**Hand-over after the visit to the garden dealers**

The customer is a chain of garden dealers whose clients have large private lawns and no time to mow. They want a battery robotic lawn mower that they can sell, install and service themselves. They expect to take 2,000 a year.

**What it must do**
- Keep lawns of up to 1,500 m² short inside a buried boundary wire, on slopes up to 40 %, both up and down.
- Run for 3 h on a charge, at 60 W on average.
- Cut at any height from 25 to 50 mm. The owner sets it without turning the machine over.
- Drive forward into trees and walls at full speed without harm, and notice it.
- Stop mowing in rain. It lives outdoors all season: IP21.
- Bring the blade to rest within 2 s of being lifted, or of a press on an emergency stop.

**Limits and loads**
- At most 700 mm long, 480 mm wide and 310 mm high, so that it passes garden gates and goes under benches. At most 14 kg.
- People will pick it up by the tail: allow 200 N upward there.
- A drive wheel that drops off a kerb takes 1,000 N.

**What it must fit**
- The charging stations already in the gardens. Two sprung contacts, 260 mm apart and 255 to 275 mm above the lawn, give 29.4 V for a 25.9 V pack.

**Money**
- Works cost of 550 euros at most, with 150,000 euros for all tooling.

**Who makes it**
- A mid-sized garden-machine firm with its own machining, sheet-metal, welding, moulding and assembly shops. Suppliers nearby do casting, forging, stamping, extrusion, sintering, plastics forming, rubber, heat treatment, coating and electronics.

The designer's answer:

**What the lawn asks for**

A wheel of 220 mm at 43 rpm drives at 0.5 m/s. With a cut 290 mm wide, one run of 3.9 h covers 0.5 × 0.29 × 14,000 s, about 2,030 m². Recharging 9.0 Ah at 2.3 A takes another 3.9 h, so three runs a day pass over 1,500 m² about four times. That is enough for a machine that wanders at random inside its wire.

The station's 29.4 V fixes seven lithium cells in series. Three strings of 3.0 Ah cells give 25.9 V × 9.0 Ah = 233 Wh. Cheaper cells of 2.3 Ah in the same size would give 179 Wh, which is 3.0 h at 60 W with no reserve.

At 12 kg, a 40 % climb needs 44 N, plus 9 N of rolling drag: 2.9 Nm at each drive wheel.

**Two driven wheels and a heavy nose**

Two rear wheels drive and steer; two casters carry the nose. Driving all four wheels would hold any slope that the turf's grip allows, but it needs two more gearmotors. The cost aim rules that out.

The caster pivots stand 264 mm ahead of the axle. I estimate the mass centre at 83 mm ahead and 120 mm high. As soon as the nose starts to lift on a climb, the casters slide down in their pivots and no longer hold it down. The other 11.1 kg then centre 70 mm ahead and 124 mm high, so the nose, with the casters' own pull down the slope, stays down to about 54 %, or 47 % with rolling drag. A 10 mm steel under-plate of 1.13 kg, some 340 mm ahead of the axle, makes this possible. Without it that centre would lie (11.1 × 70 − 1.13 × 340) / 9.97 = 39 mm ahead, and the nose would lift at about 30 %.

The same weight hurts on the way down. With the casters trailing 30 mm, the drive wheels hold to 0.7 × (234 − 83) / (234 + 0.7 × 120) = 33 % at a grip of 0.7. Spending 70 mm of the spare 77 mm of length on wheelbase moves casters and plate forward too; the rest is for the formed shell's tolerance. It gives about 38 %, still short, and leaves 70 mm more grass uncut before every wall. The machine must take that length all the same, with tyres that grip turf at 0.8: 0.8 × (304 − 95) / (304 + 0.8 × 120) = 42 %. Studs may do it, to be tested, but can mark the lawn. The longer shell and chassis add weight in front, which may use up those last 2 %, so the mass centre must be measured too.

**The blade between wheels and casters**

One rigid four-pointed blade sits 91 mm ahead of the axle. Two small discs would need a second motor and a larger carrier. The blade's tip circle clears the casters' swing by 10 mm, and the guard runs 5.5 mm inside the tyres. A comb round the rear and sides, with 8 mm gaps, reaches 4 mm below the blade.

A 120 W motor turns the blade directly at 3,500 rpm, with 0.33 Nm. It stands on a 160 mm aluminium plate, which passes its heat into the blade's wind.

**Height set through the nose**

Motor, guard and blade hang on a moulded cup that slides on two 10 mm rods. One ear is bushed and the other slotted, so the rods' spacing may vary a little. An M8 screw lifts the cup 1.25 mm per turn. Its lead angle of about 3° is well below the friction angle, so it locks itself.

A key hole directly over the screw would lie in the flat crown, where rain stands. I put it in the sloping nose, under a rubber cap, and link key shaft and screw with a toothed belt. The belt goes on slack, and an idler on a slotted arm tightens it. A nut on the key shaft climbs past a scale behind the same hole.

**The wheel drive**

A worm gear would hold the mower when parked, but at this ratio I expect it to waste more than half the power, and the battery's 0.9 h of reserve is for ageing cells and thick grass. A stock three-stage planetary set of 169:1 brings 7,300 rpm down to 43 and is rated 4.5 Nm, against the 2.9 Nm needed. Gear drag holds the parked mower; where that is not enough, shorted windings slow it to a creep. The two gearmotors lie on one line, with 19.5 mm between their ends for the leads.

The kerb load acts 32.75 mm outside the needle bearing. The ball bearing takes 1,000 × 32.75 / 18.5 = 1.77 kN, under the 6001's static rating of about 2.4 kN. The needle bearing takes the sum, 2.77 kN, well under its own. The shaft is worst at the root of its 9 mm hexagon: 1,000 × 16.25 / 76 = 214 MPa, about half or less of the core's yield.

**The shell is the bumper**

A bar across the front would miss a push from the side, so the whole shell floats on three rubber buffers of about 4 N/mm each. A bump carries ½ × 12 × 0.5² = 1.5 J. The buffers take that in 16 mm at 190 N; the shell has 20 mm. A magnet on an arm clamped to the top of the front mount moves over a Hall sensor.

The mounts' outer fasteners also work: the two rear ones are the charging contacts, 260 mm apart, and the front one is the rain probe.

**Stopping when lifted**

Each caster stem drops 8 mm when the ground goes, which takes a magnet away from a reed sensor. The sensors, the stop button, a tilt switch and a hand on the metal handle all release one safety relay without the controller. The relay then brakes the blade motor through a resistor.

The handle is a 16 × 2 mm stainless tube with flattened ends, under a stepped tail that leaves about 50 mm for the hand. Counted from the rear screws, 100 N per leg × 75 mm / 45 mm³ gives 167 MPa, below the 205 MPa yield.

**Processes for 2,000 a year**

- The shell is vacuum-formed ASA. It needs one raised tool; an injection mould this size would take much of the tooling money.
- The chassis is one ABS moulding with 3 mm walls, drafted towers and bosses. A slide on each side forms a gearbox seat.
- Cover, hood, guard and pivot caps are moulded too. Motor carrier and wheels are glass-filled PA6 for stiffness. EPDM tyres are cured on the rims, and the nose cap is moulded EPDM.
- Bridge, strap, scale, tensioner, magnet arm, pointer and plates are laser-cut, some then bent, so they need no press tools. The caster fork is laser-cut, formed in a U-die and welded to a turned stem. The blade is laser-cut, hardened and ground.
- Shafts, rods, knobs, rain probe, posts, blade hub, wheel inserts and motor flange are turned. The output flange is gravity die-cast, and both its bearing seats are bored in one chucking.
- Gaskets, pad, film and wiper are die-cut. The three circuit boards are etched and placed.
- Motors, gear sets, bearings, seals, belt, buffers, battery, display and sensors are bought.

**Leads, assembly and service**

Leads from shell and casters lie in slit grommets in open troughs of the chassis rim, so the inner cover lifts off without unplugging them, once the shell, the hood, the height scale and pointer, and the front mount's post are off. The blade motor's lead has a loop for its travel. No power plug fits another's socket. Two like plugs on the wheel motors could be swapped and send the mower the wrong way, so the right motor's connector is of another series, with its poles 2 mm apart instead of 2.5 mm.

Gearmotors go in first, then handle, height drive, cutting unit, casters, under-plate, boards and battery. Cover and hood close on gaskets. Blade and wheels follow from outside, and the shell comes last. Two knobs and the rain button release it. A worn blade comes off with four screws from below.

**Check against the brief**

- Size: met, 623 × 422 × 277 mm, 693 mm long with the longer wheelbase, and 458 mm wide with both casters swung outward. Mass: met, 12 kg.
- Lawn area: met by calculation, if the run time holds.
- Run time: met by calculation, 3 × 3.0 × 25.9 / 60 = 3.9 h, with as long a charge and a higher price than cells of 2.3 Ah; to be tested on the lawn.
- Slope: 40 % up is met by estimate, with the limit at 47 %. 40 % down is missed, at 33 % on turf with a grip of 0.7. The longer wheelbase, for which shell, chassis, cover, belt and leads must be redrawn, and tyres with a grip of 0.8 are to be worked out.
- Cutting height: met, 20 to 56 mm, set from above.
- Forward bump: head-on, the travel is enough by calculation for the 1.5 J alone. Wheels that still push, with about 0.7 × 12 × 9.81 × 151 / 234 = 53 N on turf, add 1.1 J over the 20 mm, and 2.6 J is more than the ½ × 12 × 20² = 2,400 Nmm, or 2.4 J, that the buffers take there. A bump off the centre can also turn the shell past its 1.5° of play. Firmer buffers or soft end stops must be worked out for both, then tested together with the sensing. In reverse only motor current and the wheels' encoders find an obstacle, and nothing cushions it, so the controller backs the mower up at 0.15 m/s at most: ½ × 12 × 0.15² = 0.14 J instead of 1.5 J.
- Rain stop and IP21: to be tested.
- Blade stop: missed when gloved hands lift the tail, otherwise to be tested. After a 0.2 s delay, 1.8 s is 4.6 of the estimated 0.39 s time constants. That leaves about 35 rpm for friction to stop; if it doesn't, the brake needs a smaller resistor. A lift at the tail with gloves on leaves the casters down, so only the tilt switch can catch it. That has to ignore the 22° of a 40 % slope, so the handle must also open a switch on the safety relay when pulled up; its spring and seal are to be worked out.
- Tail lift: the tube holds, provided that the sprung handle still bears on the chassis at its rear screws; its inserts in ABS are to be tested.
- Kerb load: shaft and bearings hold; wheel disc, output flange, inserts and chassis wall are to be tested.
- Station: met, with contacts 260 mm apart and 255 to 271 mm high.
- Cost and tooling: not costed yet; a costing against the 550 and 150,000 euros is due before release. Two-wheel drive, the formed shell, laser-cut pieces and stock gears serve them.
- The blade motor's cooling, about 1 W/K, is also an estimate to be tested.

The model that follows has neither the longer wheelbase with its tyres nor the sprung handle with its switch yet. Both hold up its release, as do the buffers and the costing.

design.py (build123d, millimetres) builds the pieces and their assembly, and ends with product, the parts list, where each made piece names the folder of its shop programs. Its other words: bodies: what moves as one, the first standing still; joins: how the copies of a body hold; joints: a tree, each at 0 in the pose drawn; stops: copies that meet at the end of a range; couples: gears, screws, belts and cables; rolls: how it runs on the floor; springs: their two ends; cables: drawn only; order: each copy with the way it comes from, and how far; show: about six seconds of the product at work; along: threaded on before the wire is fixed; yearly: how many are made in a year; spec: the ratings, loads, sizes and flows of such a product; drives: what moves each axis; tools: tool points with their payload. Part 1 of 4:

FILE: design.py
import functools
import math

from build123d import *


# Robotic lawn mower. The nose points to -x.
WALL, DRAFT, FINE_DRAFT = 3, 1, 0.5
CLEAR = {3: 3.4, 4: 4.5, 5: 5.5, 6: 6.6, 8: 9}
PITCH = {3: 0.5, 4: 0.7, 5: 0.8, 6: 1, 8: 1.25}
INSERT_L, INSERT_HOLE, INSERT_BOSS = {3: 5, 4: 8, 5: 8, 8: 10}, {3: 4, 4: 5.6, 5: 6.4, 8: 9.6}, {3: 8, 4: 11, 5: 13, 8: 18}  # brass heat-set inserts
INSERT_KNURL = {4: 6.3, 5: 7.1, 8: 10.2}
TAPPING_D, TAPPING_L, TAPPING_PILOT, TAPPING_CLEAR, TAPPING_BOSS = 3.5, 13, 2.7, 4, 8
SIDES = (-1, 1)

# ---- Shell
BUTTON_X, BUTTON_Z, BUTTON_SEAT_R = -180, 272, 10
FOOT_Z = 30
# Style lines of one side, from the nose round to the middle of the tail: control points (x, y, z).
FOOT = [(x, y, FOOT_Z) for x, y in [(-414, 0), (-408, 53), (-383, 107), (-343, 154), (-286, 190), (-215, 210), (-139, 216), (-68, 216), (4, 216), (71, 216), (122, 216), (154, 216), (156, 182), (156, 91), (156, 0)]]
SHOULDER = [(-399, 0, 123), (-393, 50, 130), (-370, 100, 146), (-332, 144, 169), (-279, 178, 197), (-212, 197, 220), (-139, 203, 232), (-68, 203, 236), (4, 203, 232), (71, 203, 220), (116, 204, 208), (144, 204, 198), (146, 177, 198), (146, 91, 198), (146, 0, 198)]
VALLEY = [(-380, 0, 138), (-377, 35, 144), (-354, 79, 160), (-316, 120, 183), (-265, 149, 209), (-203, 164, 230), (-136, 168, 241), (-66, 169, 244), (4, 171, 240), (70, 172, 228), (113, 173, 216), (142, 173, 207), (144, 150, 207), (144, 77, 207), (144, 0, 207)]
DECK = [(-373, 0, 175), (-368, 26, 182), (-343, 64, 203), (-305, 108, 228), (-261, 139, 252), (-208, 153, 265), (-147, 154, 269), (-79, 153, 268), (-4, 151, 263), (65, 150, 256), (110, 151, 251), (138, 153, 249), (140, 129, 249), (140, 66, 249), (140, 0, 249)]
CROWN = [(-367, 0, 180), (-363, 18, 186), (-342, 45, 207), (-305, 77, 236), (-258, 99, 259), (-207, 109, 268), (-153, 111, 270), (-100, 108, 270), (-52, 105, 268), (-10, 99, 265), (18, 92, 263), (35, 82, 262), (43, 63, 261), (47, 33, 261), (47, 0, 261)]
CREASE = [(-361, 0, 185), (-358, 10, 190), (-342, 28, 210), (-306, 45, 241), (-258, 56, 261), (-211, 63, 268), (-172, 66, 269), (-146, 63, 270), (-125, 56, 270), (-109, 48, 270), (-98, 39, 270), (-91, 30, 270), (-87, 20, 270), (-85, 11, 270), (-85, 0, 270)]
CREST = [(-351, 0, 228), (-349, 7, 229), (-333, 18, 241), (-299, 31, 260), (-253, 42, 271), (-209, 47, 273), (-179, 49, 272), (-161, 46, 272), (-146, 41, 271), (-136, 35, 271), (-129, 28, 271), (-124, 21, 271), (-121, 14, 271), (-120, 7, 271), (-120, 0, 271)]
RIDGE = [(-268, 0, 274), (-266, 5, 274), (-257, 12, 274), (-241, 18, 274), (-220, 22, 274), (-198, 24, 273), (-180, 25, 272), (-169, 24, 272), (-162, 22, 272), (-156, 19, 272), (-152, 15, 272), (-149, 12, 272), (-147, 8, 272), (-146, 4, 272), (-146, 0, 272)]
FLANK, FLANK_LEAN = [(-330, 170), (-272, 189), (-180, 207), (-90, 212), (30, 212), (170, 212)], 3.5  # each side is cut flat from this line at the foot, which leaves an arched crease
SEAT_ANGLES = [0, 9, 20, 34, 50, 68, 86, 103, 117, 130, 141, 151, 161, 171, 180]
TAIL_HEM_X, TAIL_HEM_Z = 130, 163
HEM = [(-420, 72), (-352, 72, 80), (-296, 104, 120), (-187, 113, 28), (-173, 53, 16), (-85, 44, 25), (-36, 98, 150), (50, 148, 250), (TAIL_HEM_X, TAIL_HEM_Z, 60), (165, TAIL_HEM_Z)]  # x, z, radius
TAIL_OPENING_W, TAIL_OPENING_Z, TAIL_OPENING_R = 236, 234, 20  # way to the keys and the stop button
KNOB_X, KNOB_Y, PAD_Z, PAD_R, PAD_TIP, PAD_EDGE_R = 118, 130, 255, 15, 55, 4.5
CAP_X, CAP_Z, CAP_SLOPE, CAP_HOLE_L, CAP_HOLE_W = -322, 241, 35, 32, 19
CAP_L, CAP_W, CAP_T, CAP_PLUG, CAP_GRIP = 44, 27, 3.5, 7, 0.5
KNOB_FLANGE_D, KNOB_FLANGE_T, KNOB_FLATS, KNOB_D, KNOB_H = 25, 4, 22, 18, 16
KNOB_SEAT_D, KNOB_BEVEL = 20, 1  # the flange bears on the pad's flat, clear of its rounded edge
BUTTON_D, BUTTON_H, BUTTON_EDGE_R, RAIN_RING_D, RAIN_RING_T = 19, 3, 2, 20, 1  # the two electrodes of the rain probe
BUTTON_FLATS, RAIN_SLEEVE_D, RAIN_BORE, RAIN_HOLE = 17, 13.8, 10.5, 14
RAIN_WALL, RAIN_SEAT_W, RAIN_SEAT_Y = 2.8, 24, 14  # the shell is spot-faced inside to this wall, so that the ring's sleeve always reaches its terminal
ISOLATOR_BORE, ISOLATOR_D, ISOLATOR_L, ISOLATOR_FLANGE_D, ISOLATOR_T = 8.7, 10.4, 2, 18, 1  # shoulder washers that part button and ring
STUD_M, STUD_L, STUD_RELIEF_D, STUD_RELIEF_L = 6, 11, 4.6, 2.6
BUFFER_D, BUFFER_H, BUFFER_PLATE, BUFFER_FLATS, BUFFER_STUD, BUFFER_TOP_STUD = 25, 40, 3, 27, 15, 10  # rubber mounts, about 4 N/mm each in shear
MOUNT_POST_D, MOUNT_POST_H, SADDLE_D, SADDLE_T, SADDLE_FLATS = 12, 18, 22, 5, 19  # posts between buffers and shell
PEG_D, PEG_H, MOUNT_HOLE = 8.6, 2.4, 9
MOUNT_WASHER_T, TERMINAL_T = 1.6, 0.8
ARM_T, ARM_R, ARM_W, ARM_KNEE, ARM_END = 1.5, 1.5, 22, 54, 80  # carries the bump sensor's magnet
BUMP_MAGNET_D, BUMP_MAGNET_H, BUMP_MAGNET_GAP = 15, 5, 5
MOUNT_STACK = WALL + MOUNT_POST_H + TERMINAL_T + BUFFER_H
REAR_TOWER_Z, FRONT_TOWER_Z = PAD_Z - MOUNT_STACK, BUTTON_Z - MOUNT_STACK - TERMINAL_T - ISOLATOR_T - ARM_T
MOUNTS = [(KNOB_X, -KNOB_Y, PAD_Z), (KNOB_X, KNOB_Y, PAD_Z), (BUTTON_X, 0, BUTTON_Z)]
TOWER_D, TOWER_FIN_X = 28, 138.3
FLOAT_BACK, FLOAT_FORE, FLOAT_TURN = 20, 5, 1.5  # a bump at full speed, 1.5 J, takes 16 of the shell's way back, at 190 N

# ---- Wheel drive; z of its pieces runs outward from the seat of the output flange
AXLE_X, WHEEL_R, WHEEL_W, WHEEL_Y = 8, 110, 32, 174
SEAT_Y, SEAT_GASKET_T, SEAT_GASKET_GAP = 134, 1, 0.75
GEAR_Y = SEAT_Y + SEAT_GASKET_GAP
PLATE_W, PLATE_T, PLATE_R, BOLT_SQUARE = 52, 6, 6, 40
BARREL_D, BARREL_L, NOSE_D, NOSE_Z = 44, 15, 28, 20
SHAFT_D, SHAFT_HEX, SHAFT_SHOULDER_Z, SHAFT_END_Z, SHAFT_COLLAR_D, SHAFT_DRIVE_HEX, CARRIER_HEX = 12, 9, 23, 43, 15, 8.02, 8
SEAL_LEAD_D, SEAL_LEAD_L = 11, 2  # the cone that leads the seal's lip on to the journal
BALL_D, BALL_SEAT_D, BALL_JOURNAL_D, BALL_W, BALL_Z, RELIEF_D = 28, 27.98, 12.01, 8, -16, 24  # bearing 6001, seats N7 and m5
NEEDLE_SEAT_D, NEEDLE_Z = 15.96, 6.5  # HK1210 in light metal
SEAL_D, SEAL_W, SEAL_Z = 22, 7, 12.7
CIRCLIP_GROOVE_D, CIRCLIP_GROOVE_W = 11.5, 1.1  # DIN 471
END_THREAD, END_THREAD_MOUTH = 12, 5.4
TIE_CIRCLE, TIE_L, TIE_SEAT_Z, TIE_BORE = 35, 55, 1, 6
MODULE, RING_TEETH, RING_SHIFT, RING_D, RING_END_Z = 0.5, 46, -0.3, 32, -48
# From the motor outward: teeth of sun and planet, shift of the sun, planets from z to z, the carrier's thickness.
STAGES = [(8, 19, 0.3, -46, -42.5, 2.4), (17, 14, -0.13, -39.5, -33.3, 2.7), (8, 19, 0.3, -30, -21.8, 4)]
STAGE_PLAY, CARRIER_DISC_D, PLANET_PIN_D, PLANET_ANGLES = 0.3, 21, 3, (0, 120, 240)
ADAPTER_T, ADAPTER_SPIGOT_D, ADAPTER_SPIGOT_L, ADAPTER_BORE = 8, 25, 1.5, 8
MOTOR_Z = RING_END_Z - ADAPTER_T
MOTOR_D, MOTOR_L, MOTOR_PILOT_D, MOTOR_CIRCLE, MOTOR_SHAFT_D, MOTOR_SHAFT_L = 42, 64, 17, 33, 4, 8
MOTOR_FLAT, MOTOR_FLAT_Z, PINION_PLAY = 1.5, 2.5, 0.03  # the pinion sits on the shaft's flat, in retaining compound
ENCODER_D, ENCODER_L, ENCODER_LEAD = 34, 5, 10
RIM_R, TYRE_R, CLEATS, CLEAT_ROOT, CLEAT_TIP = 100, 103, 24, 11, 4
WEB_Z, WINDOWS, WINDOW_R, WINDOW_L, WINDOW_W = 9.5, 8, 74, 36, 24
HUB_D, HUB_L, HUB_HEX, HUB_PILOT = 19, 20.6, 9.1, 9.3
HUB_Z = GEAR_Y + SHAFT_SHOULDER_Z - WHEEL_Y

# ---- Casters; their pieces stand on the lawn, z through the pivot
PIVOT_X, PIVOT_Y, TRAIL, CASTER_R, CASTER_W = -256, 153, 30, 45, 40
SWIVEL = {-1: -45, 1: 0}
CASTER_RIM_R, CASTER_SHOULDER_R, CASTER_HUB_D = 35, 8, 28
SKATE_D, SKATE_SEAT_D, SKATE_W, SPACER_D, AXLE_M, AXLE_HOLE = 22, 21.92, 7, 12, 8, 8.4  # bearings 608
FORK_T, FORK_GAP, FORK_W, FORK_Z, FORK_BEND_R, FORK_END_R = 3, 48, 30, 94, 8, 15
STEM_D, STEM_SPIGOT_D, STEM_HOLE, STEM_COLLAR_D, STEM_TOP_Z, DROP = 10, 8, 8.2, 16, 180, 8
E_CLIP_D, E_CLIP_W = 8, 1.05  # groove for DIN 6799 8
RUNNING_PLAY, BUSH_FLANGE_T, GUIDE_BUSH_D, GUIDE_BUSH_L = 0.06, 1, 12, 10
PIVOT_Z, PIVOT_TOWER_D, PIVOT_CAP_D, PIVOT_CAP_H, PIVOT_EARS = 106, 19, 24, 19, 36
MAGNET_D, MAGNET_H, REED_D, REED_L, REED_Z, REED_OFFSET = 5, 2, 6, 20, 21, 7  # the magnet lies under the reed's tip

# ---- Chassis, inner cover and hood
FLOOR_Z, RIM_Z, FLOOR_R, FLANGE_W = 80, 165, 5, 16
INSIDE_Z = FLOOR_Z + WALL
NOSE_X, NOSE_Y, NOSE_R, WAIST_Y, TAIL_X, TAIL_Y, CORNER_R = -331, 56, 50, 128, 202, 98, 20
TUB = [(NOSE_X, NOSE_Y, NOSE_R), (-205, NOSE_Y, CORNER_R), (-168, WAIST_Y, CORNER_R), (58, WAIST_Y, CORNER_R), (78, TAIL_Y, CORNER_R), (TAIL_X, TAIL_Y, CORNER_R)]
STEP_X, SHELF_Z = 150, 130  # the tail is stepped, which leaves a hand 50 of room before and over the handle
WELL, SHELF = [*TUB[:-1], (STEP_X, TAIL_Y, CORNER_R)], [(STEP_X - 3 * CORNER_R, TAIL_Y, CORNER_R), TUB[-1]]
DRAINS, DRAIN_D, DRAIN_GRIP = [(-262, 0), (128, -40), (128, 40)], 4, 0.2  # one-way valves let water out of the tub
CASTER_WING = [(-298, 60), (-283, 155, 10), (-256, 168, 14), (-229, 168, 14), (-160, 115), (-190, 60)]
CASTER_RIBS = [(-280, 50), (-176, 100)]
SEAT_RIBS, SEAT_RIB_Y, SEAT_RIB_T = (-27, 27), 107, 3.6
MOUNT_WING = [(98, 100), (101, 148, 10), (139, 148, 10), (139, 100)]
GASKET_T, GASKET_GAP, GASKET_HOLE, STOP_RING_D = 3, 2, 10, 9.4
COVER_Z = RIM_Z + GASKET_GAP
HOOD_Z = COVER_Z + WALL + GASKET_GAP
SEAM, FRONT_CLIP_X, REAR_CLIP_X = FLANGE_W / 2, -145, 47
COVER_SCREWS = [(NOSE_X - SEAM, 0), *[(x, s * (y + SEAM)) for s in SIDES for x, y in ((-280, NOSE_Y), (-225, NOSE_Y), (FRONT_CLIP_X, WAIST_Y), (-50, WAIST_Y), (REAR_CLIP_X, WAIST_Y))]]
HOOD_X, HOOD_TOP_Z = 18, 186
HOOD_REAR_SCREWS = [(TAIL_X + SEAM, 0), *[(x, s * (TAIL_Y + SEAM)) for s in SIDES for x in (90, 180)]]
HOOD_FRONT_SCREWS = [(HOOD_X - SEAM, s * 70) for s in SIDES]
HATCH_INSET, DOME_Z = 8, 204
DOME = [(-206, 36, 20), (-170, 100, 20), (-4, 100, 12)]
# Leads from outside are laid, plugs and all, into open troughs across the flange; the cover shuts them in their slit grommets
TROUGH_L, NOTCH_W, NOTCH_DEPTH, WING_SLOT_Y = FLANGE_W + WALL, 9, 7.5, 96
TROUGHS = [(x, s * (y - WALL + TROUGH_L / 2)) for x, y in ((-250, NOSE_Y), (-110, WAIST_Y)) for s in SIDES]
GROMMET_SIZE, GROMMET_GRIP, LEAD_D, LEAD_PITCH = (12, 14, 10), 0.3, 3, 5
LEAD_Z = RIM_Z - GROMMET_SIZE[2] / 2
HANDLE_D, HANDLE_WALL, HANDLE_X, HANDLE_Y, HANDLE_R, HANDLE_END_X, HANDLE_FLAT = 16, 2, 209, 80, 32, 98, 46
HANDLE_SCREWS, HANDLE_BOSS_Z = [(x, s * HANDLE_Y) for s in SIDES for x in (108, 134)], 92.5
TOUCH_SCREW = HANDLE_SCREWS[1]  # goes through its boss, and takes the lead that senses a hand on the handle
SKID_T, SKID_X, SKID_NOSE_R, SKID_TIP_Y, SKID_END_X, SKID_SCREW_L = 10, -381, 192, 116, -285, 19
SKID_SIDE = [(-330, 108), (-318, 56), (SKID_END_X, 56)]
SKID_SCREWS = [(x, s * y) for s in SIDES for x, y in ((-312, 22), (-294, 38))]

# ---- Cutting unit; z of its moving pieces runs up from the blade's underside
BLADE_X, CUT, CUT_LOW, CUT_HIGH = -83, 40, 20, 56
BLADE_R, BLADE_T, BLADE_BORE, BLADE_CIRCLE, BEVEL, BEVEL_LAND = 145, 2, 16, 28, 30, 0.3
BLADE_TIP_W, BLADE_KNEE, BLADE_ROOT, BLADE_ROOT_R, BEVEL_FROM = 12, (85, 22), 28, 20, 52
BOSS_D, BOSS_TOP, BOSS_SPIGOT_D, SET_SCREW_Z = 40, 16, 15.8, 9
SPINDLE_D, SPINDLE_FLAT = 10, 4.5
CUTTER_D, CUTTER_L, CUTTER_PILOT_D, CUTTER_CIRCLE = 63, 95, 25, 52
CUP_D, CUP_Z, CUP_FLOOR_T, CUP_BORE, CUP_CIRCLE, CUP_TOP, EAR_Z, EAR_TOP = 86, 20, 4, 65, 73, 126, 86, 128
EAR_D, EAR_SLOT = 18.5, (12.2, 10.2)  # one ear is bushed; the other is slotted toward it and only keeps the carrier from turning
HEAT_PLATE_D, HEAT_PLATE_T, CLINCH_HOLE = 160, 3, 5.4  # carries the motor, and its heat out into the blade's wind
HEAT_PLATE_Z = CUP_Z - HEAT_PLATE_T
GUARD_T, GUARD_Z, GUARD_HOLE, GUARD_CIRCLE = 2.5, 8, 128, 144
SKIRT_R, SKIRT_T, SKIRT_Z, SKIRT_ANGLE = 152.5, 3, -4, 250  # a comb round the rear and the sides; the casters swing past its ends
COMB_GAPS, COMB_PITCH, COMB_GAP, COMB_Z = 41, 6, 8, 5
COLLAR_D, COLLAR_Z, COLLAR_HOLE = 104, 101, 89
WIPER_D, WIPER_BORE, WIPER_T = 103, 82.5, 3
ROD_OFFSET, ROD_D, ROD_Z, ROD_SOCKET = (-32, 56), 10, 86, 19
RODS = [(BLADE_X + ROD_OFFSET[0], s * ROD_OFFSET[1]) for s in SIDES]
BRIDGE_Z, BRIDGE_T, BRIDGE_W = CUT_HIGH + EAR_TOP + BUSH_FLANGE_T, 4, 22
BELT_PITCH, BELT_TEETH, PULLEY_TEETH, PULLEY_Z, PULLEY_L, PULLEY_TRACK = 2, 193, 20, 90, 16, 11.5  # GT2
KEY_X, SCREW_X, KEY_TOP_Z, KEY_HEX, KEY_HEX_L = -314, BLADE_X - 63, 220, 5.5, 8
IDLER, IDLER_L, IDLER_BORE = (-180, 24.3), 10, 5  # without its idler the belt is 10 slack, and drops over the pulleys' flanges
TENSIONER_T, TENSIONER_W, TENSIONER_SCREWS_Y, TENSIONER_TRAVEL = 4, 12, (44, 60), 6
TENSIONER_Z = PULLEY_Z + PULLEY_TRACK - IDLER_L / 2 - TENSIONER_T
POINTER_M, POINTER_PITCH, POINTER_THREAD_Z, POINTER_RELIEF_D, POINTER_RELIEF_L = 8, 1, 177, 6.5, 2  # a nut on the key shaft shows the height of cut
POINTER_T, POINTER_R, POINTER_PLAY = 5, 8, 0.2
SCALE_X, SCALE_T, SCALE_W, SCALE_TOP_Z, SCALE_FOOT_L, SCALE_CORNER_R = KEY_X + 10, 1, 22, 214, 16, 2
SCALE_SCREWS = [(SCALE_X + 9.5, s * 5.5) for s in SIDES]
TICK_STEP, TICK_SIZE, TICK_L, LONG_TICK_L = 2, 0.3, 4, 8  # a tick for every 2 mm of cut, a long one for every 10
SCREW_M, SCREW_THREAD_Z, JOURNAL_D, JOURNAL_Z, SHANK_D, TOP_JOURNAL_D, END_PLAY = 8, 130, 8, 84.5, 10, 6, 0.6
SCREW_RELIEF_D, SCREW_RELIEF_L = 6.3, 3
O_RING_D, O_RING_CORD, O_GROOVE_D, O_GROOVE_W = 5.5, 1.5, 5.6, 2  # seals the key shaft and brakes it

# ---- Electrics
BATTERY_X, BATTERY_SIZE = 80, (60, 140, 70)
PAD_SIZE, PAD_T, PAD_GAP, PAD_CORNER_R = (56, 136), 4, 3, 4
BATTERY_TOP = INSIDE_Z + PAD_GAP + BATTERY_SIZE[2]
STRAP_T, STRAP_W, STRAP_R, STRAP_GAP, STRAP_Z, STRAP_SCREW_Y, STRAP_END_Y = 1.5, 25, 1.5, 140.6, 92, 82, 90
BOARD_T, BOARD_R, BOARD_HOLE, POST_Z = 1.6, 3, 3.2, 89
MAIN_X, MAIN_SIZE, MAIN_LIFT = 5, (80, 200), 50
MAIN_HOLES = [(x, y) for x in (-34, 34) for y in (-94, -24, 24, 94)]
RECEIVER_X, RECEIVER_SIZE, RECEIVER_LIFT = -250, (60, 80), 70
RECEIVER_HOLES = [(x, y) for x in (-25, 25) for y in (-35, 35)]
PANEL_X, DISPLAY_Y, KEYPAD_Y, DISPLAY_POST, KEYPAD_POST, RIBBON_X = 174, 4, -62, 8, 6.7, 15.5
DISPLAY_Z, KEYPAD_Z = HOOD_TOP_Z - WALL - DISPLAY_POST, HOOD_TOP_Z - WALL - KEYPAD_POST
DISPLAY_HOLES, DISPLAY_WINDOW = [(x, y) for x in (-15.5, 15.5) for y in (-37.5, 37.5)], (18, 66)  # LCD 1602
KEYPAD_SIZE, KEYPAD_HOLES = (40, 46), [(x, y) for x in (-16.5, 16.5) for y in (-19.5, 19.5)]
KEYS, KEY_HOLE = [(x, y) for x in (-6.5, 6.5) for y in (-13, 0, 13)], 11
FILM_SIZE, FILM_Y, FILM_T = (36, 130), -22, 0.1
STOP_X, STOP_Y, STOP_HOLE, STOP_TRAVEL = 183, 70, 16.2, 4  # in the open, behind the shell
CLIPS, CLIP_Z, CLIP_REACH = [(-76, -96), (-150, -96)], 95, 10
CLIP_W, CLIP_T, CLIP_RISE, LINK_D = 10, 2.4, 3.2, 4
LEAD_CLIPS, LEAD_SCREW_L = [(x, y) for x, y in COVER_SCREWS if x in (FRONT_CLIP_X, REAR_CLIP_X)], 16  # under four cover screws, they keep the charge leads off the tyres
# Board connectors: length, width and height of the socket, and the height when plugged.
CONNECTORS = {"XT30": (10.2, 5.2, 10.7, 20), "XT60": (15.5, 8.1, 15.5, 24), "VH2": (7.9, 6.8, 9.4, 16.5), "PA5": (12, 5.3, 7, 9.8), **{f"XH{poles}": (2.4 + 2.5 * poles, 5.8, 7, 9.8) for poles in (2, 3, 5, 8, 10)}}
POWER_PINS = {"XT30": (5, 2.7), "XT60": (7.2, 4.5), "VH2": (3.96, 1.7)}  # pitch, hole
# Sockets: kind and place on the board; their pins run along y. No plug that carries power fits a socket of another use.
MAIN_SOCKETS = {"battery": ("XT30", 30, 40), "blade": ("XT60", -31, 0), "left motor": ("XH5", -31, -47), "right motor": ("PA5", -31, 47), "charge": ("VH2", -31, 78),
                "thermistor": ("XH2", 31, 10), "handle": ("XH2", 31, -10), "stop": ("XH3", 31, 80), "receiver": ("XH10", -31, -75), "keypad": ("XH8", 31, -46)}
RECEIVER_SOCKETS = {"main": ("XH10", 23, 0), "left lift": ("XH2", 0, -24), "right lift": ("XH2", -5, 24), "rain": ("XH2", 5, 24)}
KEYPAD_SOCKETS = {"main": ("XH8", -15, 0)}

UP, DOWN = (Align.CENTER, Align.CENTER, Align.MIN), (Align.CENTER, Align.CENTER, Align.MAX)
CENTRE = [(0, 0)]


# ================================================================ features
def slope(angle):
    return math.tan(math.radians(angle))


def polar(radius, angle):
    return radius * math.cos(math.radians(angle)), radius * math.sin(math.radians(angle))


def hole_circle(diameter, count=4, start=45):
    return [polar(diameter / 2, start + 360 * k / count) for k in range(count)]


def shifted(points, x, y=0):
    return [(x + u, y + v) for u, v in points]


def mirrored(corners):
    return [(x, -y, *radius) for x, y, *radius in corners[::-1]]


def outline(corners, grow=0):
    """A polygon of corners (u, v) or (u, v, radius)."""
    clockwise = sum(a[0] * b[1] - b[0] * a[1] for a, b in zip(corners, [*corners[1:], corners[0]])) < 0
    with BuildSketch(mode=Mode.PRIVATE) as sketch:
        Polygon(*[corner[:2] for corner in (corners[::-1] if clockwise else corners)], align=None)
        for u, v, *radius in corners:
            if radius:
                fillet(sketch.vertices().sort_by_distance((u, v))[0], radius[0])
        if grow:
            offset(amount=grow)
    return sketch.face()


def level(z):
    return Plane.XY.offset(z)


def turn(corners, mode=Mode.ADD):
    """Revolves a half section of corners (r, z) about z."""
    revolve(Plane.XZ * outline(corners), Axis.Z, mode=mode)


def bosses(points, d, root, tip, draft=FINE_DRAFT, mode=Mode.ADD):
    """Drafted round bosses, d across at the tip."""
    radii = [d / 2 + abs(tip - root) * slope(draft), d / 2]
    with Locations(*[(x, y, min(root, tip)) for x, y in points]):
        Cone(*(radii if tip > root else radii[::-1]), abs(tip - root), align=UP, mode=mode)


def rounds(points, d, z0, z1, mode=Mode.ADD):
    with Locations(*[(x, y, min(z0, z1)) for x, y in points]):
        Cylinder(d / 2, abs(z1 - z0), align=UP, mode=mode)


def holes(points, d, z0, z1):
    rounds(points, d, z0, z1, Mode.SUBTRACT)


def rib(start, end, root, tip, thickness=2.4):
    """A drafted rib between two points, of that thickness at its root."""
    a, b = Vector(start), Vector(end)
    side = (b - a).normalized().cross(Vector(0, 0, thickness / 2))
    extrude(level(root) * outline([(p.X, p.Y) for p in (a - side, b - side, b + side, a + side)]), amount=tip - root, taper=FINE_DRAFT)


def tapped_end(m, z, depth):
    """Section of a blind tapped hole, from the drill's point to the face at z; depth has the hole's direction."""
    way, core = math.copysign(1, depth), (m - PITCH[m]) / 2
    drilled = z + depth + way * 3
    return [(0, drilled + way * core * slope(20)), (core, drilled), (core, z + depth), (m / 2, z + depth), (m / 2, z)]


def spanner_flats(across, z0, z1):
    with Locations(*[(s * across, 0, z0) for s in SIDES]):
        Box(across, 2 * across, z1 - z0, align=UP, mode=Mode.SUBTRACT)


# ================================================================ shell
def on_spline(cage, t, closed=False):
    """The point at t of the cubic B-spline with these control points."""
    if not closed:
        cage = [cage[0] * 2 - cage[1], *cage, cage[-1] * 2 - cage[-2], cage[-1]]
        t += 1
    i, f = math.floor(t), t % 1
    weights = ((1 - f) ** 3, 3 * f**3 - 6 * f**2 + 4, -3 * f**3 + 3 * f**2 + 3 * f + 1, f**3)
    return sum((cage[(i + k - 1) % len(cage)] * (w / 6) for k, w in enumerate(weights)), Vector())


def blend(corner, other, length, share=0.36):
    """Where the rounding of a corner runs out toward the next style line."""
    return corner + (other - corner) * min(length / (other - corner).length, share)


@functools.cache
def shell_net(around=3, up=3):
    """Rings of points on the shell's outer face, from the foot up to the button's seat."""
    seat = [(BUTTON_X - BUTTON_SEAT_R * math.cos(math.radians(a)), BUTTON_SEAT_R * math.sin(math.radians(a)), BUTTON_Z) for a in SEAT_ANGLES]
    profiles = []
    for station in zip(FOOT, SHOULDER, VALLEY, DECK, CROWN, CREASE, CREST, RIDGE, seat):
        f, s, v, d, w, c, t, r, b = map(Vector, station)
        profiles.append([f, (f + s) / 2, blend(s, f, 40), s, blend(s, v, 18, 0.5), blend(v, s, 9, 0.3), v, blend(v, d, 8), blend(d, v, 8), d, blend(d, w, 11, 0.5), w, blend(c, w, 4, 0.4), c, blend(c, t, 4), t, r, b])
    profiles += [[Vector(p.X, -p.Y, p.Z) for p in profile] for profile in profiles[-2:0:-1]]
    rings = [[on_spline(profile, k / up) for profile in profiles] for k in range((len(profiles[0]) - 1) * up + 1)]
    return [[on_spline(ring, len(ring) / 2 + k / around, True) for k in range(len(ring) * around)] for ring in rings]


@functools.cache
def shell_body(inset=0):
    """The shell as a solid; with inset, the room inside that wall."""
    net, wires = shell_net(), []
    for i, ring in enumerate(net):
        points = []
        for j, point in enumerate(ring):
            normal = (net[min(i + 1, len(net) - 1)][j] - net[max(i - 1, 0)][j]).cross(ring[j - 1] - ring[(j + 1) % len(ring)]).normalized()
            point = point - normal * -inset
            points.append(Vector(point.X, point.Y, {0: FOOT_Z - inset, len(net) - 1: BUTTON_Z - inset}.get(i, point.Z)))
        wires.append(Wire(Edge.make_spline(points, periodic=True, parameters=list(range(len(points) + 1)))))
    return Solid.make_loft(wires)


def knob_pad(inset):
    with BuildPart(mode=Mode.PRIVATE) as pad:
        for drop, grow in ((14, 6), (0, 0)):
            with BuildSketch(level(PAD_Z - inset - drop)):
                r, a = PAD_R + grow - inset * 0.66, math.degrees(math.asin(8 / PAD_TIP))
                with BuildLine():
                    tail = CenterArc((0, 0), r, -90 - a, 180 + 2 * a)
                    nose = CenterArc((-PAD_TIP, 0), r - 8, 90 + a, 180 - 2 * a)
                    Line(tail @ 1, nose @ 0)
                    Line(nose @ 1, tail @ 0)
                make_face()
        loft()
        fillet(pad.edges().group_by(Axis.Z)[-1], PAD_EDGE_R - 2 * inset / 3)
    return pad.part


@functools.cache
def shell_form(inset=0):
    with BuildPart(mode=Mode.PRIVATE) as form:
        add(shell_body(inset))
        for s in SIDES:
            for z in (0, BUTTON_Z):
                with BuildSketch(level(z)):
                    with BuildLine():
                        flank = Spline(*[(x, s * (y - inset - (z - FOOT_Z) * slope(FLANK_LEAN))) for x, y in FLANK])
                        Polyline(flank @ 0, *[(x, s * (y + 100)) for x, y in (FLANK[0], FLANK[-1])], flank @ 1)
                    make_face()
            loft(ruled=True, mode=Mode.SUBTRACT)
        with Locations(*[mount[:2] for mount in MOUNTS[:2]]):
            add(knob_pad(inset))
    return form.part


CAP_PLACE = Location((CAP_X, 0, CAP_Z), (0, -CAP_SLOPE, 0))
TAIL_CUT = [(160, TAIL_HEM_Z), (TAIL_OPENING_W / 2, TAIL_HEM_Z, TAIL_OPENING_R), (TAIL_OPENING_W / 2, TAIL_OPENING_Z, TAIL_OPENING_R)]
TAIL_CUT += [(-y, *rest) for y, *rest in TAIL_CUT[::-1]]


def make_shell():
    with BuildPart() as shell:
        add(shell_form())
        add(shell_form(WALL), mode=Mode.SUBTRACT)
        extrude(Plane.XZ * outline([*HEM, (HEM[-1][0], 0), (HEM[0][0], 0)]), amount=220, both=True, mode=Mode.SUBTRACT)
        extrude(Plane.YZ.offset(KNOB_X) * outline([*TAIL_CUT, (TAIL_CUT[-1][0], 0), (TAIL_CUT[0][0], 0)]), amount=50, mode=Mode.SUBTRACT)
        for mount, hole in zip(MOUNTS, (MOUNT_HOLE, MOUNT_HOLE, RAIN_HOLE)):
            with Locations(mount):
                Cylinder(hole / 2, 4 * WALL, mode=Mode.SUBTRACT)
        with BuildSketch(level(BUTTON_Z - RAIN_WALL)):
            SlotCenterPoint((BUTTON_X, RAIN_SEAT_Y / 2), (BUTTON_X, RAIN_SEAT_Y), RAIN_SEAT_W)
        extrude(amount=-WALL, mode=Mode.SUBTRACT)
        with BuildSketch(Plane(CAP_PLACE)):
            SlotOverall(CAP_HOLE_L, CAP_HOLE_W)
        extrude(amount=4 * WALL, both=True, mode=Mode.SUBTRACT)
    return shell.part


def make_nose_cap():
    with BuildPart() as cap:
        with BuildSketch():
            Ellipse(CAP_L / 2, CAP_W / 2)
        extrude(amount=CAP_T)
        fillet(cap.edges().group_by(Axis.Z)[-1], 1.2)
        with BuildSketch():  # hollow plug
            SlotOverall(CAP_HOLE_L + 2 * CAP_GRIP, CAP_HOLE_W + 2 * CAP_GRIP)
        extrude(amount=-CAP_PLUG)
        chamfer(cap.edges().group_by(Axis.Z)[0], 1)
        with BuildSketch():
            SlotOverall(CAP_HOLE_L - 5, CAP_HOLE_W - 5)
        extrude(amount=-CAP_PLUG, taper=-DRAFT, mode=Mode.SUBTRACT)
    return cap.part


STUD = [(0, -STUD_L), (STUD_M / 2 - 0.7, -STUD_L), (STUD_M / 2, 0.7 - STUD_L), (STUD_M / 2, -STUD_RELIEF_L), (STUD_RELIEF_D / 2, -STUD_RELIEF_L), (STUD_RELIEF_D / 2, 0)]
KNOB = [*STUD, (KNOB_SEAT_D / 2, 0), (KNOB_FLANGE_D / 2, KNOB_BEVEL), (KNOB_FLANGE_D / 2, KNOB_FLANGE_T, 1), (KNOB_D / 2, KNOB_FLANGE_T, 0.8), (KNOB_D / 2, KNOB_H, KNOB_D / 2 - 0.5), (0, KNOB_H)]
BUTTON = [*STUD, (BUTTON_D / 2, 0), (BUTTON_D / 2, BUTTON_H, BUTTON_EDGE_R), (0, BUTTON_H)]
RAIN_RING = [(RAIN_BORE / 2, -WALL), (RAIN_SLEEVE_D / 2 - 0.3, -WALL), (RAIN_SLEEVE_D / 2, 0.3 - WALL), (RAIN_SLEEVE_D / 2, 0), (RAIN_RING_D / 2, 0), (RAIN_RING_D / 2, RAIN_RING_T), (RAIN_BORE / 2, RAIN_RING_T)]


def make_charging_knob():
    with BuildPart() as knob:
        turn(KNOB)
        spanner_flats(KNOB_FLATS, 0, KNOB_H)
    return knob.part


def make_rain_button():
    with BuildPart() as button:
        turn(BUTTON)
        spanner_flats(BUTTON_FLATS, 0, BUTTON_H)
    return button.part


def make_rain_ring():
    """Lies 1 under the button's rim, so that a drop bridges the two; its sleeve goes through the shell to a terminal."""
    with BuildPart() as ring:
        turn(RAIN_RING)
    return ring.part


ARM_DROP = FRONT_TOWER_Z + BUFFER_H - (COVER_Z + WALL + BUMP_MAGNET_GAP + BUMP_MAGNET_H)


def make_magnet_arm():
    """Clamped under the front post, it moves its magnet over the Hall sensor that lies under the cover."""
    knee, top, foot = -ARM_KNEE - ARM_T / 2, ARM_T / 2, ARM_T / 2 - ARM_DROP
    with BuildPart() as arm:
        with BuildSketch(Plane.XZ):
            with BuildLine():
                FilletPolyline((ARM_W / 2, top), (knee, top), (knee, foot), (-ARM_END, foot), radius=ARM_R + ARM_T / 2)
            trace(line_width=ARM_T)
        extrude(amount=ARM_W / 2, both=True)
        ends = arm.edges().filter_by(Axis.Z).group_by(Axis.X)
        fillet(ends[0] + ends[-1], PAD_CORNER_R)
        holes(CENTRE, CLEAR[STUD_M], 0, ARM_T)
    return arm.part


SADDLE_Z, PEG_TOP = MOUNT_POST_H - SADDLE_T, MOUNT_POST_H + PEG_H
MOUNT_POST = [(MOUNT_POST_D / 2 - 0.3, 0), (MOUNT_POST_D / 2, 0.3), (MOUNT_POST_D / 2, SADDLE_Z), (SADDLE_D / 2, SADDLE_Z), (SADDLE_D / 2, MOUNT_POST_H), (PEG_D / 2, MOUNT_POST_H), (PEG_D / 2, PEG_TOP - 0.5), (PEG_D / 2 - 0.5, PEG_TOP)]


def make_mount_post():
    """Stays on its buffer with the lead's terminal under it; the shell drops over its peg."""
    with BuildPart() as post:
        turn([(STUD_M / 2, 0), *MOUNT_POST, (STUD_M / 2, PEG_TOP)])
        spanner_flats(SADDLE_FLATS, SADDLE_Z, MOUNT_POST_H)
    return post.part


# ================================================================ chassis, cover and hood
TUB_CORNERS, WELL_CORNERS, SHELF_CORNERS = ([*half, *mirrored(half)] for half in (TUB, WELL, SHELF))
HOOD_CORNERS = [(HOOD_X, TAIL_Y, CORNER_R), (TAIL_X, TAIL_Y, CORNER_R), (TAIL_X, -TAIL_Y, CORNER_R), (HOOD_X, -TAIL_Y, CORNER_R)]
PIVOTS = [(PIVOT_X, s * PIVOT_Y) for s in SIDES]
PIVOT_SCREWS = [(x + s * PIVOT_EARS / 2, y) for x, y in PIVOTS for s in SIDES]
REAR_TOWERS = [mount[:2] for mount in MOUNTS[:2]]
SEAT_BOLTS = [(u * BOLT_SQUARE / 2, v * BOLT_SQUARE / 2) for u in SIDES for v in SIDES]
MAIN_POSTS, RECEIVER_POSTS = shifted(MAIN_HOLES, MAIN_X), shifted(RECEIVER_HOLES, RECEIVER_X)
POSTS = [*MAIN_POSTS, *RECEIVER_POSTS]
STRAP_SCREWS = [(BATTERY_X, s * STRAP_SCREW_Y) for s in SIDES]
SPINDLES = [(KEY_X, 0), (SCREW_X, 0)]
TENSIONER_SCREWS = [(IDLER[0], y) for y in TENSIONER_SCREWS_Y]
SEAT_RING_D, SEAT_BORE = PLATE_W, BARREL_D + 0.4


def drive_place(side, y=GEAR_Y):
    return Location((AXLE_X, side * y, WHEEL_R), (-90 * side, 0, 0))


def tub(corners, rim, floor, radius, grow=0, draft=DRAFT):
    """A drafted body from its rim to its rounded floor or roof."""
    with BuildPart(mode=Mode.PRIVATE) as body:
        extrude(level(rim) * outline(corners, grow), amount=floor - rim, taper=draft)
        fillet(body.edges().group_by(Axis.Z)[0 if floor < rim else -1], radius)
    return body.part


def chassis_body(inset=0):
    """The tub as a solid; with inset, the room inside that wall."""
    with BuildPart(mode=Mode.PRIVATE) as body:
        add(tub(WELL_CORNERS, RIM_Z, FLOOR_Z + inset, FLOOR_R - inset, -inset))
        add(tub(SHELF_CORNERS, RIM_Z, SHELF_Z + inset, FLOOR_R - inset, -inset))
    return body.part


def blocks(points, size, root, tip, mode=Mode.ADD):
    """Drafted rectangular blocks, of that size at their root."""
    with BuildSketch(level(root), mode=Mode.PRIVATE) as roots:
        with Locations(*points):
            Rectangle(*size)
    extrude(roots.sketch, amount=tip - root, taper=DRAFT, mode=mode)


def gearbox_seat():
    with BuildPart(mode=Mode.PRIVATE) as seat:
        bosses(CENTRE, SEAT_RING_D, -9, 0, DRAFT)
        bosses(SEAT_BOLTS, INSERT_BOSS[5], -9, 0, DRAFT)
    return seat.part


def gearbox_bores():
    with BuildPart(mode=Mode.PRIVATE) as bores:
        bosses(CENTRE, SEAT_BORE, 0, -12)
        rounds(SEAT_BOLTS, INSERT_HOLE[5], 0, -12)
    return bores.part


def make_chassis():
    with BuildPart() as chassis:
        add(chassis_body())
        # Flange, with wings for the casters and the rear shell mounts
        extrude(level(RIM_Z) * outline(TUB_CORNERS, FLANGE_W), amount=-WALL)
        for wing in (CASTER_WING, MOUNT_WING):
            for corners in (wing, mirrored(wing)):
                extrude(level(RIM_Z) * outline(corners), amount=-WALL)
        bosses(PIVOTS, PIVOT_TOWER_D, RIM_Z - WALL, PIVOT_Z)
        bosses(REAR_TOWERS, TOWER_D, RIM_Z, REAR_TOWER_Z, DRAFT)
        for s in SIDES:
            for x, y in CASTER_RIBS:
                rib((PIVOT_X, s * PIVOT_Y), (x, s * y), RIM_Z - WALL, PIVOT_Z + 2, WALL)
            for x in SIDES:
                rib((KNOB_X + x * 14, s * (TAIL_Y - 5)), (KNOB_X + x * 14, s * (KNOB_Y + 12)), RIM_Z - WALL, RIM_Z - 24)
            with BuildSketch(Plane.XZ.offset(s * (WAIST_Y - 2))):  # hang the gearbox's seat from the flange
                with Locations(*[(AXLE_X + x, RIM_Z - 2) for x, _ in SEAT_BOLTS[::2]]):
                    Rectangle(SEAT_RIB_T, RIM_Z - WHEEL_R - BOLT_SQUARE / 2, align=(Align.CENTER, Align.MAX))
            extrude(amount=s * (SEAT_Y - WAIST_Y + 1.7), taper=DRAFT)
            rib((KNOB_X, s * KNOB_Y), (TOWER_FIN_X, s * KNOB_Y), RIM_Z, REAR_TOWER_Z - WALL, 3.4)  # stops the shell
        with Locations(*[drive_place(s, SEAT_Y) for s in SIDES]):
            add(gearbox_seat())
        blocks(TROUGHS, (GROMMET_SIZE[0] + 2 * WALL, TROUGH_L), RIM_Z, RIM_Z - GROMMET_SIZE[2] - WALL)
        add(chassis_body(WALL), mode=Mode.SUBTRACT)
        blocks(TROUGHS, GROMMET_SIZE[:2], RIM_Z, RIM_Z - GROMMET_SIZE[2], Mode.SUBTRACT)
        blocks(TROUGHS, (NOTCH_W, TROUGH_L + 2), RIM_Z, RIM_Z - NOTCH_DEPTH, Mode.SUBTRACT)
        for x, y in TROUGHS[:2]:  # the front ones run on as slots through the wings
            blocks([(x, (y + math.copysign(WING_SLOT_Y, y)) / 2)], (NOTCH_W, WING_SLOT_Y - abs(y)), RIM_Z, RIM_Z - NOTCH_DEPTH, Mode.SUBTRACT)
        with Locations(*[drive_place(s, SEAT_Y) for s in SIDES]):
            add(gearbox_bores(), mode=Mode.SUBTRACT)
        for s in SIDES:  # stiffen the walls beside the gearboxes and the floor over the handle
            for x in SEAT_RIBS:
                rib((AXLE_X + x, s * SEAT_RIB_Y), (AXLE_X + x, s * (WAIST_Y - 2.3)), INSIDE_Z, RIM_Z - 5, SEAT_RIB_T)
            rib((HANDLE_SCREWS[0][0], s * HANDLE_Y), (STEP_X - 2.5, s * HANDLE_Y), INSIDE_Z, INSIDE_Z + 9, WALL)
        holes(PIVOTS, GUIDE_BUSH_D, PIVOT_Z, RIM_Z)
        bosses(REAR_TOWERS, TOWER_D - 2 * WALL, RIM_Z - WALL, REAR_TOWER_Z - WALL, DRAFT, Mode.SUBTRACT)
        holes(REAR_TOWERS, CLEAR[STUD_M], RIM_Z, REAR_TOWER_Z)
        # Screw bosses under the flange; the rings above it limit the gasket's squeeze
        bosses([*COVER_SCREWS, *PIVOT_SCREWS], TAPPING_BOSS - 1, RIM_Z - WALL, RIM_Z - 13)
        bosses(HOOD_REAR_SCREWS, INSERT_BOSS[4], RIM_Z - WALL, RIM_Z - 11)
        rounds([*COVER_SCREWS, *HOOD_REAR_SCREWS], STOP_RING_D, RIM_Z, COVER_Z)
        holes([*COVER_SCREWS, *PIVOT_SCREWS], TAPPING_PILOT, COVER_Z, RIM_Z - 11)
        holes(HOOD_REAR_SCREWS, INSERT_HOLE[4], COVER_Z, RIM_Z - 9)
        # Collar round the motor carrier, sockets of its rods and spindles
        bosses([(BLADE_X, 0)], COLLAR_D, INSIDE_Z, COLLAR_Z, DRAFT)
        bosses(RODS, 17.5, INSIDE_Z, ROD_Z + ROD_SOCKET)
        for s, rod in zip(SIDES, RODS):
            for angle in (90, 150):
                rib(rod, shifted([polar(COLLAR_HOLE / 2, s * angle)], BLADE_X)[0], INSIDE_Z, COLLAR_Z - 2, WALL)
        rib((SCREW_X, 0), (BLADE_X, 0), INSIDE_Z, PULLEY_Z - 2, WALL)
        bosses([(BLADE_X, 0)], COLLAR_D - 2 * WALL, FLOOR_Z, COLLAR_Z - WALL, DRAFT, Mode.SUBTRACT)
        holes([(BLADE_X, 0)], COLLAR_HOLE, FLOOR_Z, COLLAR_Z)
        bosses(RODS, 11.5, FLOOR_Z, ROD_Z - WALL, mode=Mode.SUBTRACT)
        holes(RODS, ROD_D + 0.1, ROD_Z, ROD_Z + ROD_SOCKET)
        holes(RODS, CLEAR[5], FLOOR_Z, ROD_Z)
        bosses(SPINDLES, 15, INSIDE_Z, PULLEY_Z - BUSH_FLANGE_T)
        holes(SPINDLES, JOURNAL_D + 2, INSIDE_Z, PULLEY_Z)
        # Floor bosses: from above for boards, strap, clips and tensioner, from below for handle and under-plate
        for points, d, bore, top in ((POSTS, INSERT_BOSS[3], INSERT_HOLE[3], POST_Z), (STRAP_SCREWS, INSERT_BOSS[4], INSERT_HOLE[4], STRAP_Z),
                                     (CLIPS, TAPPING_BOSS - 1, TAPPING_PILOT, CLIP_Z), (TENSIONER_SCREWS, TAPPING_BOSS, TAPPING_PILOT, TENSIONER_Z)):
            bosses(points, d, INSIDE_Z, top)
            holes(points, bore, INSIDE_Z - 1, top)
        for points, d, bore, top in ((HANDLE_SCREWS, INSERT_BOSS[5], INSERT_HOLE[5], HANDLE_BOSS_Z), (SKID_SCREWS, TAPPING_BOSS - 1, TAPPING_PILOT, FLOOR_Z + 14.5)):
            bosses(points, d, INSIDE_Z, top)
            holes(points, bore, FLOOR_Z, top - 2)
        holes([TOUCH_SCREW], INSERT_HOLE[5], FLOOR_Z, HANDLE_BOSS_Z)
        holes(DRAINS, DRAIN_D, FLOOR_Z, INSIDE_Z)
        for s in SIDES:  # battery pocket
            x = BATTERY_X + s * (BATTERY_SIZE[0] / 2 + 1.6)
            rib((x, -45), (x, 45), INSIDE_Z, INSIDE_Z + 12)
    return chassis.part


def dome(inset):
    return tub([*DOME, *mirrored(DOME)], COVER_Z, DOME_Z - inset, 6 - inset, -inset, 2)


def make_inner_cover():
    with BuildPart() as cover:
        extrude(level(COVER_Z) * outline(TUB_CORNERS, -WALL - 0.4), amount=-5, taper=DRAFT)  # the lip that locates it
        extrude(level(COVER_Z - 5) * outline(TUB_CORNERS, -WALL - 2.4), amount=5, taper=DRAFT, mode=Mode.SUBTRACT)
        extrude(level(COVER_Z) * outline(TUB_CORNERS, FLANGE_W), amount=WALL)
        add(dome(0))
        bosses([(BUTTON_X, 0)], TOWER_D, DOME_Z, FRONT_TOWER_Z, DRAFT)
        add(dome(WALL), mode=Mode.SUBTRACT)
        bosses([(BUTTON_X, 0)], TOWER_D - 2 * WALL, DOME_Z - WALL, FRONT_TOWER_Z - WALL, DRAFT, Mode.SUBTRACT)
        holes([(BUTTON_X, 0)], CLEAR[STUD_M], DOME_Z - WALL, FRONT_TOWER_Z)
        extrude(level(COVER_Z) * outline(HOOD_CORNERS, -HATCH_INSET), amount=WALL, mode=Mode.SUBTRACT)
        rounds([*HOOD_REAR_SCREWS, *HOOD_FRONT_SCREWS], STOP_RING_D, COVER_Z + WALL, HOOD_Z)
        bosses(HOOD_FRONT_SCREWS, INSERT_BOSS[4], COVER_Z, COVER_Z - 6)
        bosses(SCALE_SCREWS, TAPPING_BOSS - 1, COVER_Z, COVER_Z - 12)
        holes(SCALE_SCREWS, TAPPING_PILOT, COVER_Z + WALL, COVER_Z - 10)
        bosses([(KEY_X, 0)], 15, COVER_Z + WALL, COVER_Z + 6)
        holes(HOOD_FRONT_SCREWS, INSERT_HOLE[4], HOOD_Z, COVER_Z - 4)
        holes(HOOD_REAR_SCREWS, CLEAR[4], COVER_Z, HOOD_Z)
        holes(COVER_SCREWS, TAPPING_CLEAR, COVER_Z, HOOD_Z)
        holes([(KEY_X, 0)], JOURNAL_D + 2, COVER_Z, COVER_Z + 6)
    return cover.part


DISPLAY_SCREWS, KEYPAD_SCREWS = shifted(DISPLAY_HOLES, PANEL_X, DISPLAY_Y), shifted(KEYPAD_HOLES, PANEL_X, KEYPAD_Y)


def hood_room():
    return tub(HOOD_CORNERS, HOOD_Z, HOOD_TOP_Z - WALL, 1.5, -WALL)


def make_hood():
    with BuildPart() as hood:
        add(tub(HOOD_CORNERS, HOOD_Z, HOOD_TOP_Z, WALL + 1.5))
        extrude(level(HOOD_Z) * outline(HOOD_CORNERS, FLANGE_W), amount=WALL)
        add(hood_room(), mode=Mode.SUBTRACT)
        for screws, z in ((DISPLAY_SCREWS, DISPLAY_Z), (KEYPAD_SCREWS, KEYPAD_Z)):
            bosses(screws, 5, HOOD_TOP_Z - WALL, z)
            holes(screws, 1.7, z, HOOD_TOP_Z - WALL)
        holes([*HOOD_REAR_SCREWS, *HOOD_FRONT_SCREWS], CLEAR[4], HOOD_Z, HOOD_Z + WALL)
        holes(shifted(KEYS, PANEL_X, KEYPAD_Y), KEY_HOLE, HOOD_TOP_Z - WALL, HOOD_TOP_Z)
        holes([(STOP_X, STOP_Y)], STOP_HOLE, HOOD_TOP_Z - WALL, HOOD_TOP_Z)
        with BuildSketch(level(HOOD_TOP_Z)):
            with Locations((PANEL_X, DISPLAY_Y)):
                RectangleRounded(*DISPLAY_WINDOW, 2)
        extrude(amount=-WALL, mode=Mode.SUBTRACT)
    return hood.part


def seam_gasket(corners, screws):
    with BuildPart() as gasket:
        with BuildSketch():
            add(outline(corners, FLANGE_W))
            add(outline(corners), mode=Mode.SUBTRACT)
            with Locations(*screws):
                Circle(GASKET_HOLE / 2, mode=Mode.SUBTRACT)
        extrude(amount=GASKET_T)
    return gasket.part


def make_cover_gasket():
    return seam_gasket(TUB_CORNERS, [*COVER_SCREWS, *HOOD_REAR_SCREWS])


def make_hood_gasket():
    return seam_gasket(HOOD_CORNERS, [*HOOD_REAR_SCREWS, *HOOD_FRONT_SCREWS])


def pad(size, radius, thickness):
    with BuildPart() as sheet:
        with BuildSketch():
            RectangleRounded(*size, radius)
        extrude(amount=thickness)
    return sheet.part


def make_panel_film():
    return pad(FILM_SIZE, PAD_CORNER_R, FILM_T)


def make_battery_pad():
    return pad(PAD_SIZE, PAD_CORNER_R, PAD_T)

def make_battery_strap():
    y, top, foot = (STRAP_GAP + STRAP_T) / 2, BATTERY_TOP + STRAP_T / 2, STRAP_Z + STRAP_T / 2
    with BuildPart() as strap:
        with BuildSketch(Plane.YZ):
            with BuildLine():
                FilletPolyline((-STRAP_END_Y, foot), (-y, foot), (-y, top), (y, top), (y, foot), (STRAP_END_Y, foot), radius=STRAP_R + STRAP_T / 2)
            trace(line_width=STRAP_T)
        extrude(amount=STRAP_W / 2, both=True)
        fillet(strap.edges().filter_by(Axis.Z).filter_by(lambda e: abs(e.center().Y) > STRAP_END_Y - 1), PAD_CORNER_R)
        holes([(0, y) for _, y in STRAP_SCREWS], CLEAR[4], STRAP_Z, STRAP_Z + STRAP_T)
    return strap.part


def make_handle():
    """A tube whose ends are pressed flat toward the chassis floor, which lies at z = 0."""
    flat_x, flat_t = HANDLE_END_X + HANDLE_FLAT, 2 * HANDLE_WALL
    round_x, flat_w, z = flat_x + 1.2 * HANDLE_D, math.pi * (HANDLE_D - HANDLE_WALL) / 2 + HANDLE_WALL, -HANDLE_D / 2
    with BuildPart() as handle:
        with BuildLine() as path:
            FilletPolyline((round_x, -HANDLE_Y, z), (HANDLE_X, -HANDLE_Y, z), (HANDLE_X, HANDLE_Y, z), (round_x, HANDLE_Y, z), radius=HANDLE_R)
        with BuildSketch(Plane.YZ.offset(round_x)):
            with Locations((-HANDLE_Y, z)):
                Circle(HANDLE_D / 2)
                Circle(HANDLE_D / 2 - HANDLE_WALL, mode=Mode.SUBTRACT)
        sweep(path=path.wire())
        for y in (-HANDLE_Y, HANDLE_Y):
            with BuildSketch(Plane.YZ.offset(flat_x)) as flat:
                with Locations((y, -flat_t / 2)):
                    SlotOverall(flat_w, flat_t)
            with BuildSketch(Plane.YZ.offset(round_x)):
                with Locations((y, z)):
                    Circle(HANDLE_D / 2)
            loft(ruled=True)
            extrude(flat.sketch, amount=-HANDLE_FLAT)
        holes(HANDLE_SCREWS, CLEAR[5], 0, -flat_t)
    return handle.part


def make_under_plate():
    """Guards the nose, holds it down on the caster stems on a climb, and is the shell's last stop; it ends before the pick-up coils."""
    tip = (SKID_X + SKID_NOSE_R - math.sqrt(SKID_NOSE_R**2 - SKID_TIP_Y**2), SKID_TIP_Y)
    side = [tip, *SKID_SIDE]
    with BuildPart() as plate:
        with BuildSketch() as flat:
            with BuildLine():
                Polyline(*side, *mirrored(side))
                ThreePointArc(mirrored(side)[-1], (SKID_X, 0), tip)
            make_face()
            fillet(flat.vertices(), 6)
        extrude(amount=-SKID_T)
        holes(SKID_SCREWS, TAPPING_CLEAR, 0, -SKID_T)
    return plate.part


def board(size, mounting, hole):
    with BuildPart() as bare:
        add(pad(size, BOARD_R, BOARD_T))
        holes(mounting, hole, 0, BOARD_T)
    return bare.part


def make_main_board():
    with BuildPart() as main:
        add(board(MAIN_SIZE, MAIN_HOLES, BOARD_HOLE))
        for kind, x, y in MAIN_SOCKETS.values():
            if kind in POWER_PINS:
                pitch, hole = POWER_PINS[kind]
                holes([(x, y + s * pitch / 2) for s in SIDES], hole, 0, BOARD_T)
    return main.part


def make_receiver_board():
    return board(RECEIVER_SIZE, RECEIVER_HOLES, BOARD_HOLE)


def make_keypad_board():
    return board(KEYPAD_SIZE, KEYPAD_HOLES, 2.7)


# ================================================================ wheel drive
TIES, MOTOR_SCREWS = hole_circle(TIE_CIRCLE), hole_circle(MOTOR_CIRCLE, start=0)
FLANGE_BORE = [(SEAL_D / 2 + 0.3, NOSE_Z), (SEAL_D / 2, NOSE_Z - 0.3), (SEAL_D / 2, SEAL_Z), (NEEDLE_SEAT_D / 2, SEAL_Z), (NEEDLE_SEAT_D / 2, 0.5), (NEEDLE_SEAT_D / 2 + 0.5, 0), (RELIEF_D / 2, 0),
               (RELIEF_D / 2, BALL_Z + BALL_W), (BALL_SEAT_D / 2, BALL_Z + BALL_W), (BALL_SEAT_D / 2, 0.5 - BARREL_L), (BALL_D / 2 + 0.5, -BARREL_L)]
FLANGE_BARREL = [(BARREL_D / 2 - 0.8, -BARREL_L), (BARREL_D / 2, 0.8 - BARREL_L), (BARREL_D / 2, 0)]
FLANGE_NOSE = [(NOSE_D / 2, PLATE_T), (NOSE_D / 2, NOSE_Z - 0.8), (NOSE_D / 2 - 0.8, NOSE_Z)]
CAST_DRAFT = 2


def make_output_flange():
    with BuildPart() as flange:
        turn([*FLANGE_BORE, *FLANGE_BARREL, (BARREL_D / 2, PLATE_T), *FLANGE_NOSE])
        with BuildSketch():
            RectangleRounded(PLATE_W, PLATE_W, PLATE_R)
        extrude(amount=PLATE_T, taper=CAST_DRAFT)
        holes(CENTRE, NEEDLE_SEAT_D, 0, PLATE_T)
        turn([(0, 0), *FLANGE_BORE[4:6][::-1], (0, 0.5)], Mode.SUBTRACT)
        holes(SEAT_BOLTS, CLEAR[5], 0, PLATE_T)
        holes(TIES, CLEAR[3], -BARREL_L, PLATE_T)
        holes(TIES, TIE_BORE, TIE_SEAT_Z, PLATE_T)
    return flange.part


def make_flange_gasket():
    with BuildPart() as gasket:
        with BuildSketch():
            RectangleRounded(PLATE_W, PLATE_W, PLATE_R)
        extrude(amount=SEAT_GASKET_T)
        holes(CENTRE, SEAT_BORE, 0, SEAT_GASKET_T)
        holes(SEAT_BOLTS, CLEAR[5], 0, SEAT_GASKET_T)
    return gasket.part


SHAFT_START_Z = STAGES[-1][4] + STAGE_PLAY
COLLAR_FACE_Z, GROOVE_Z = SHAFT_START_Z + STAGES[-1][5], BALL_Z + BALL_W
OUTPUT_SHAFT = [(0, SHAFT_START_Z), (SHAFT_DRIVE_HEX / 2, SHAFT_START_Z), (SHAFT_DRIVE_HEX / 2 + 1, SHAFT_START_Z + 1), (SHAFT_DRIVE_HEX / 2 + 1, COLLAR_FACE_Z), (SHAFT_COLLAR_D / 2, COLLAR_FACE_Z), (SHAFT_COLLAR_D / 2, BALL_Z), (BALL_JOURNAL_D / 2, BALL_Z),
                (BALL_JOURNAL_D / 2, GROOVE_Z), (CIRCLIP_GROOVE_D / 2, GROOVE_Z), (CIRCLIP_GROOVE_D / 2, GROOVE_Z + CIRCLIP_GROOVE_W), (SHAFT_D / 2, GROOVE_Z + CIRCLIP_GROOVE_W),
                (SHAFT_D / 2, SHAFT_SHOULDER_Z - SEAL_LEAD_L), (SEAL_LEAD_D / 2, SHAFT_SHOULDER_Z), (SEAL_LEAD_D / 2, SHAFT_END_Z - 1), (SEAL_LEAD_D / 2 - 1, SHAFT_END_Z)]


def hexagon_end(flats, z0, z1):
    """Mills a hexagon on a shaft."""
    with BuildSketch(level(z0), mode=Mode.PRIVATE) as waste:
        Circle(flats)
        RegularPolygon(flats / 2, 6, major_radius=False, mode=Mode.SUBTRACT)
    extrude(waste.sketch, amount=z1 - z0, mode=Mode.SUBTRACT)
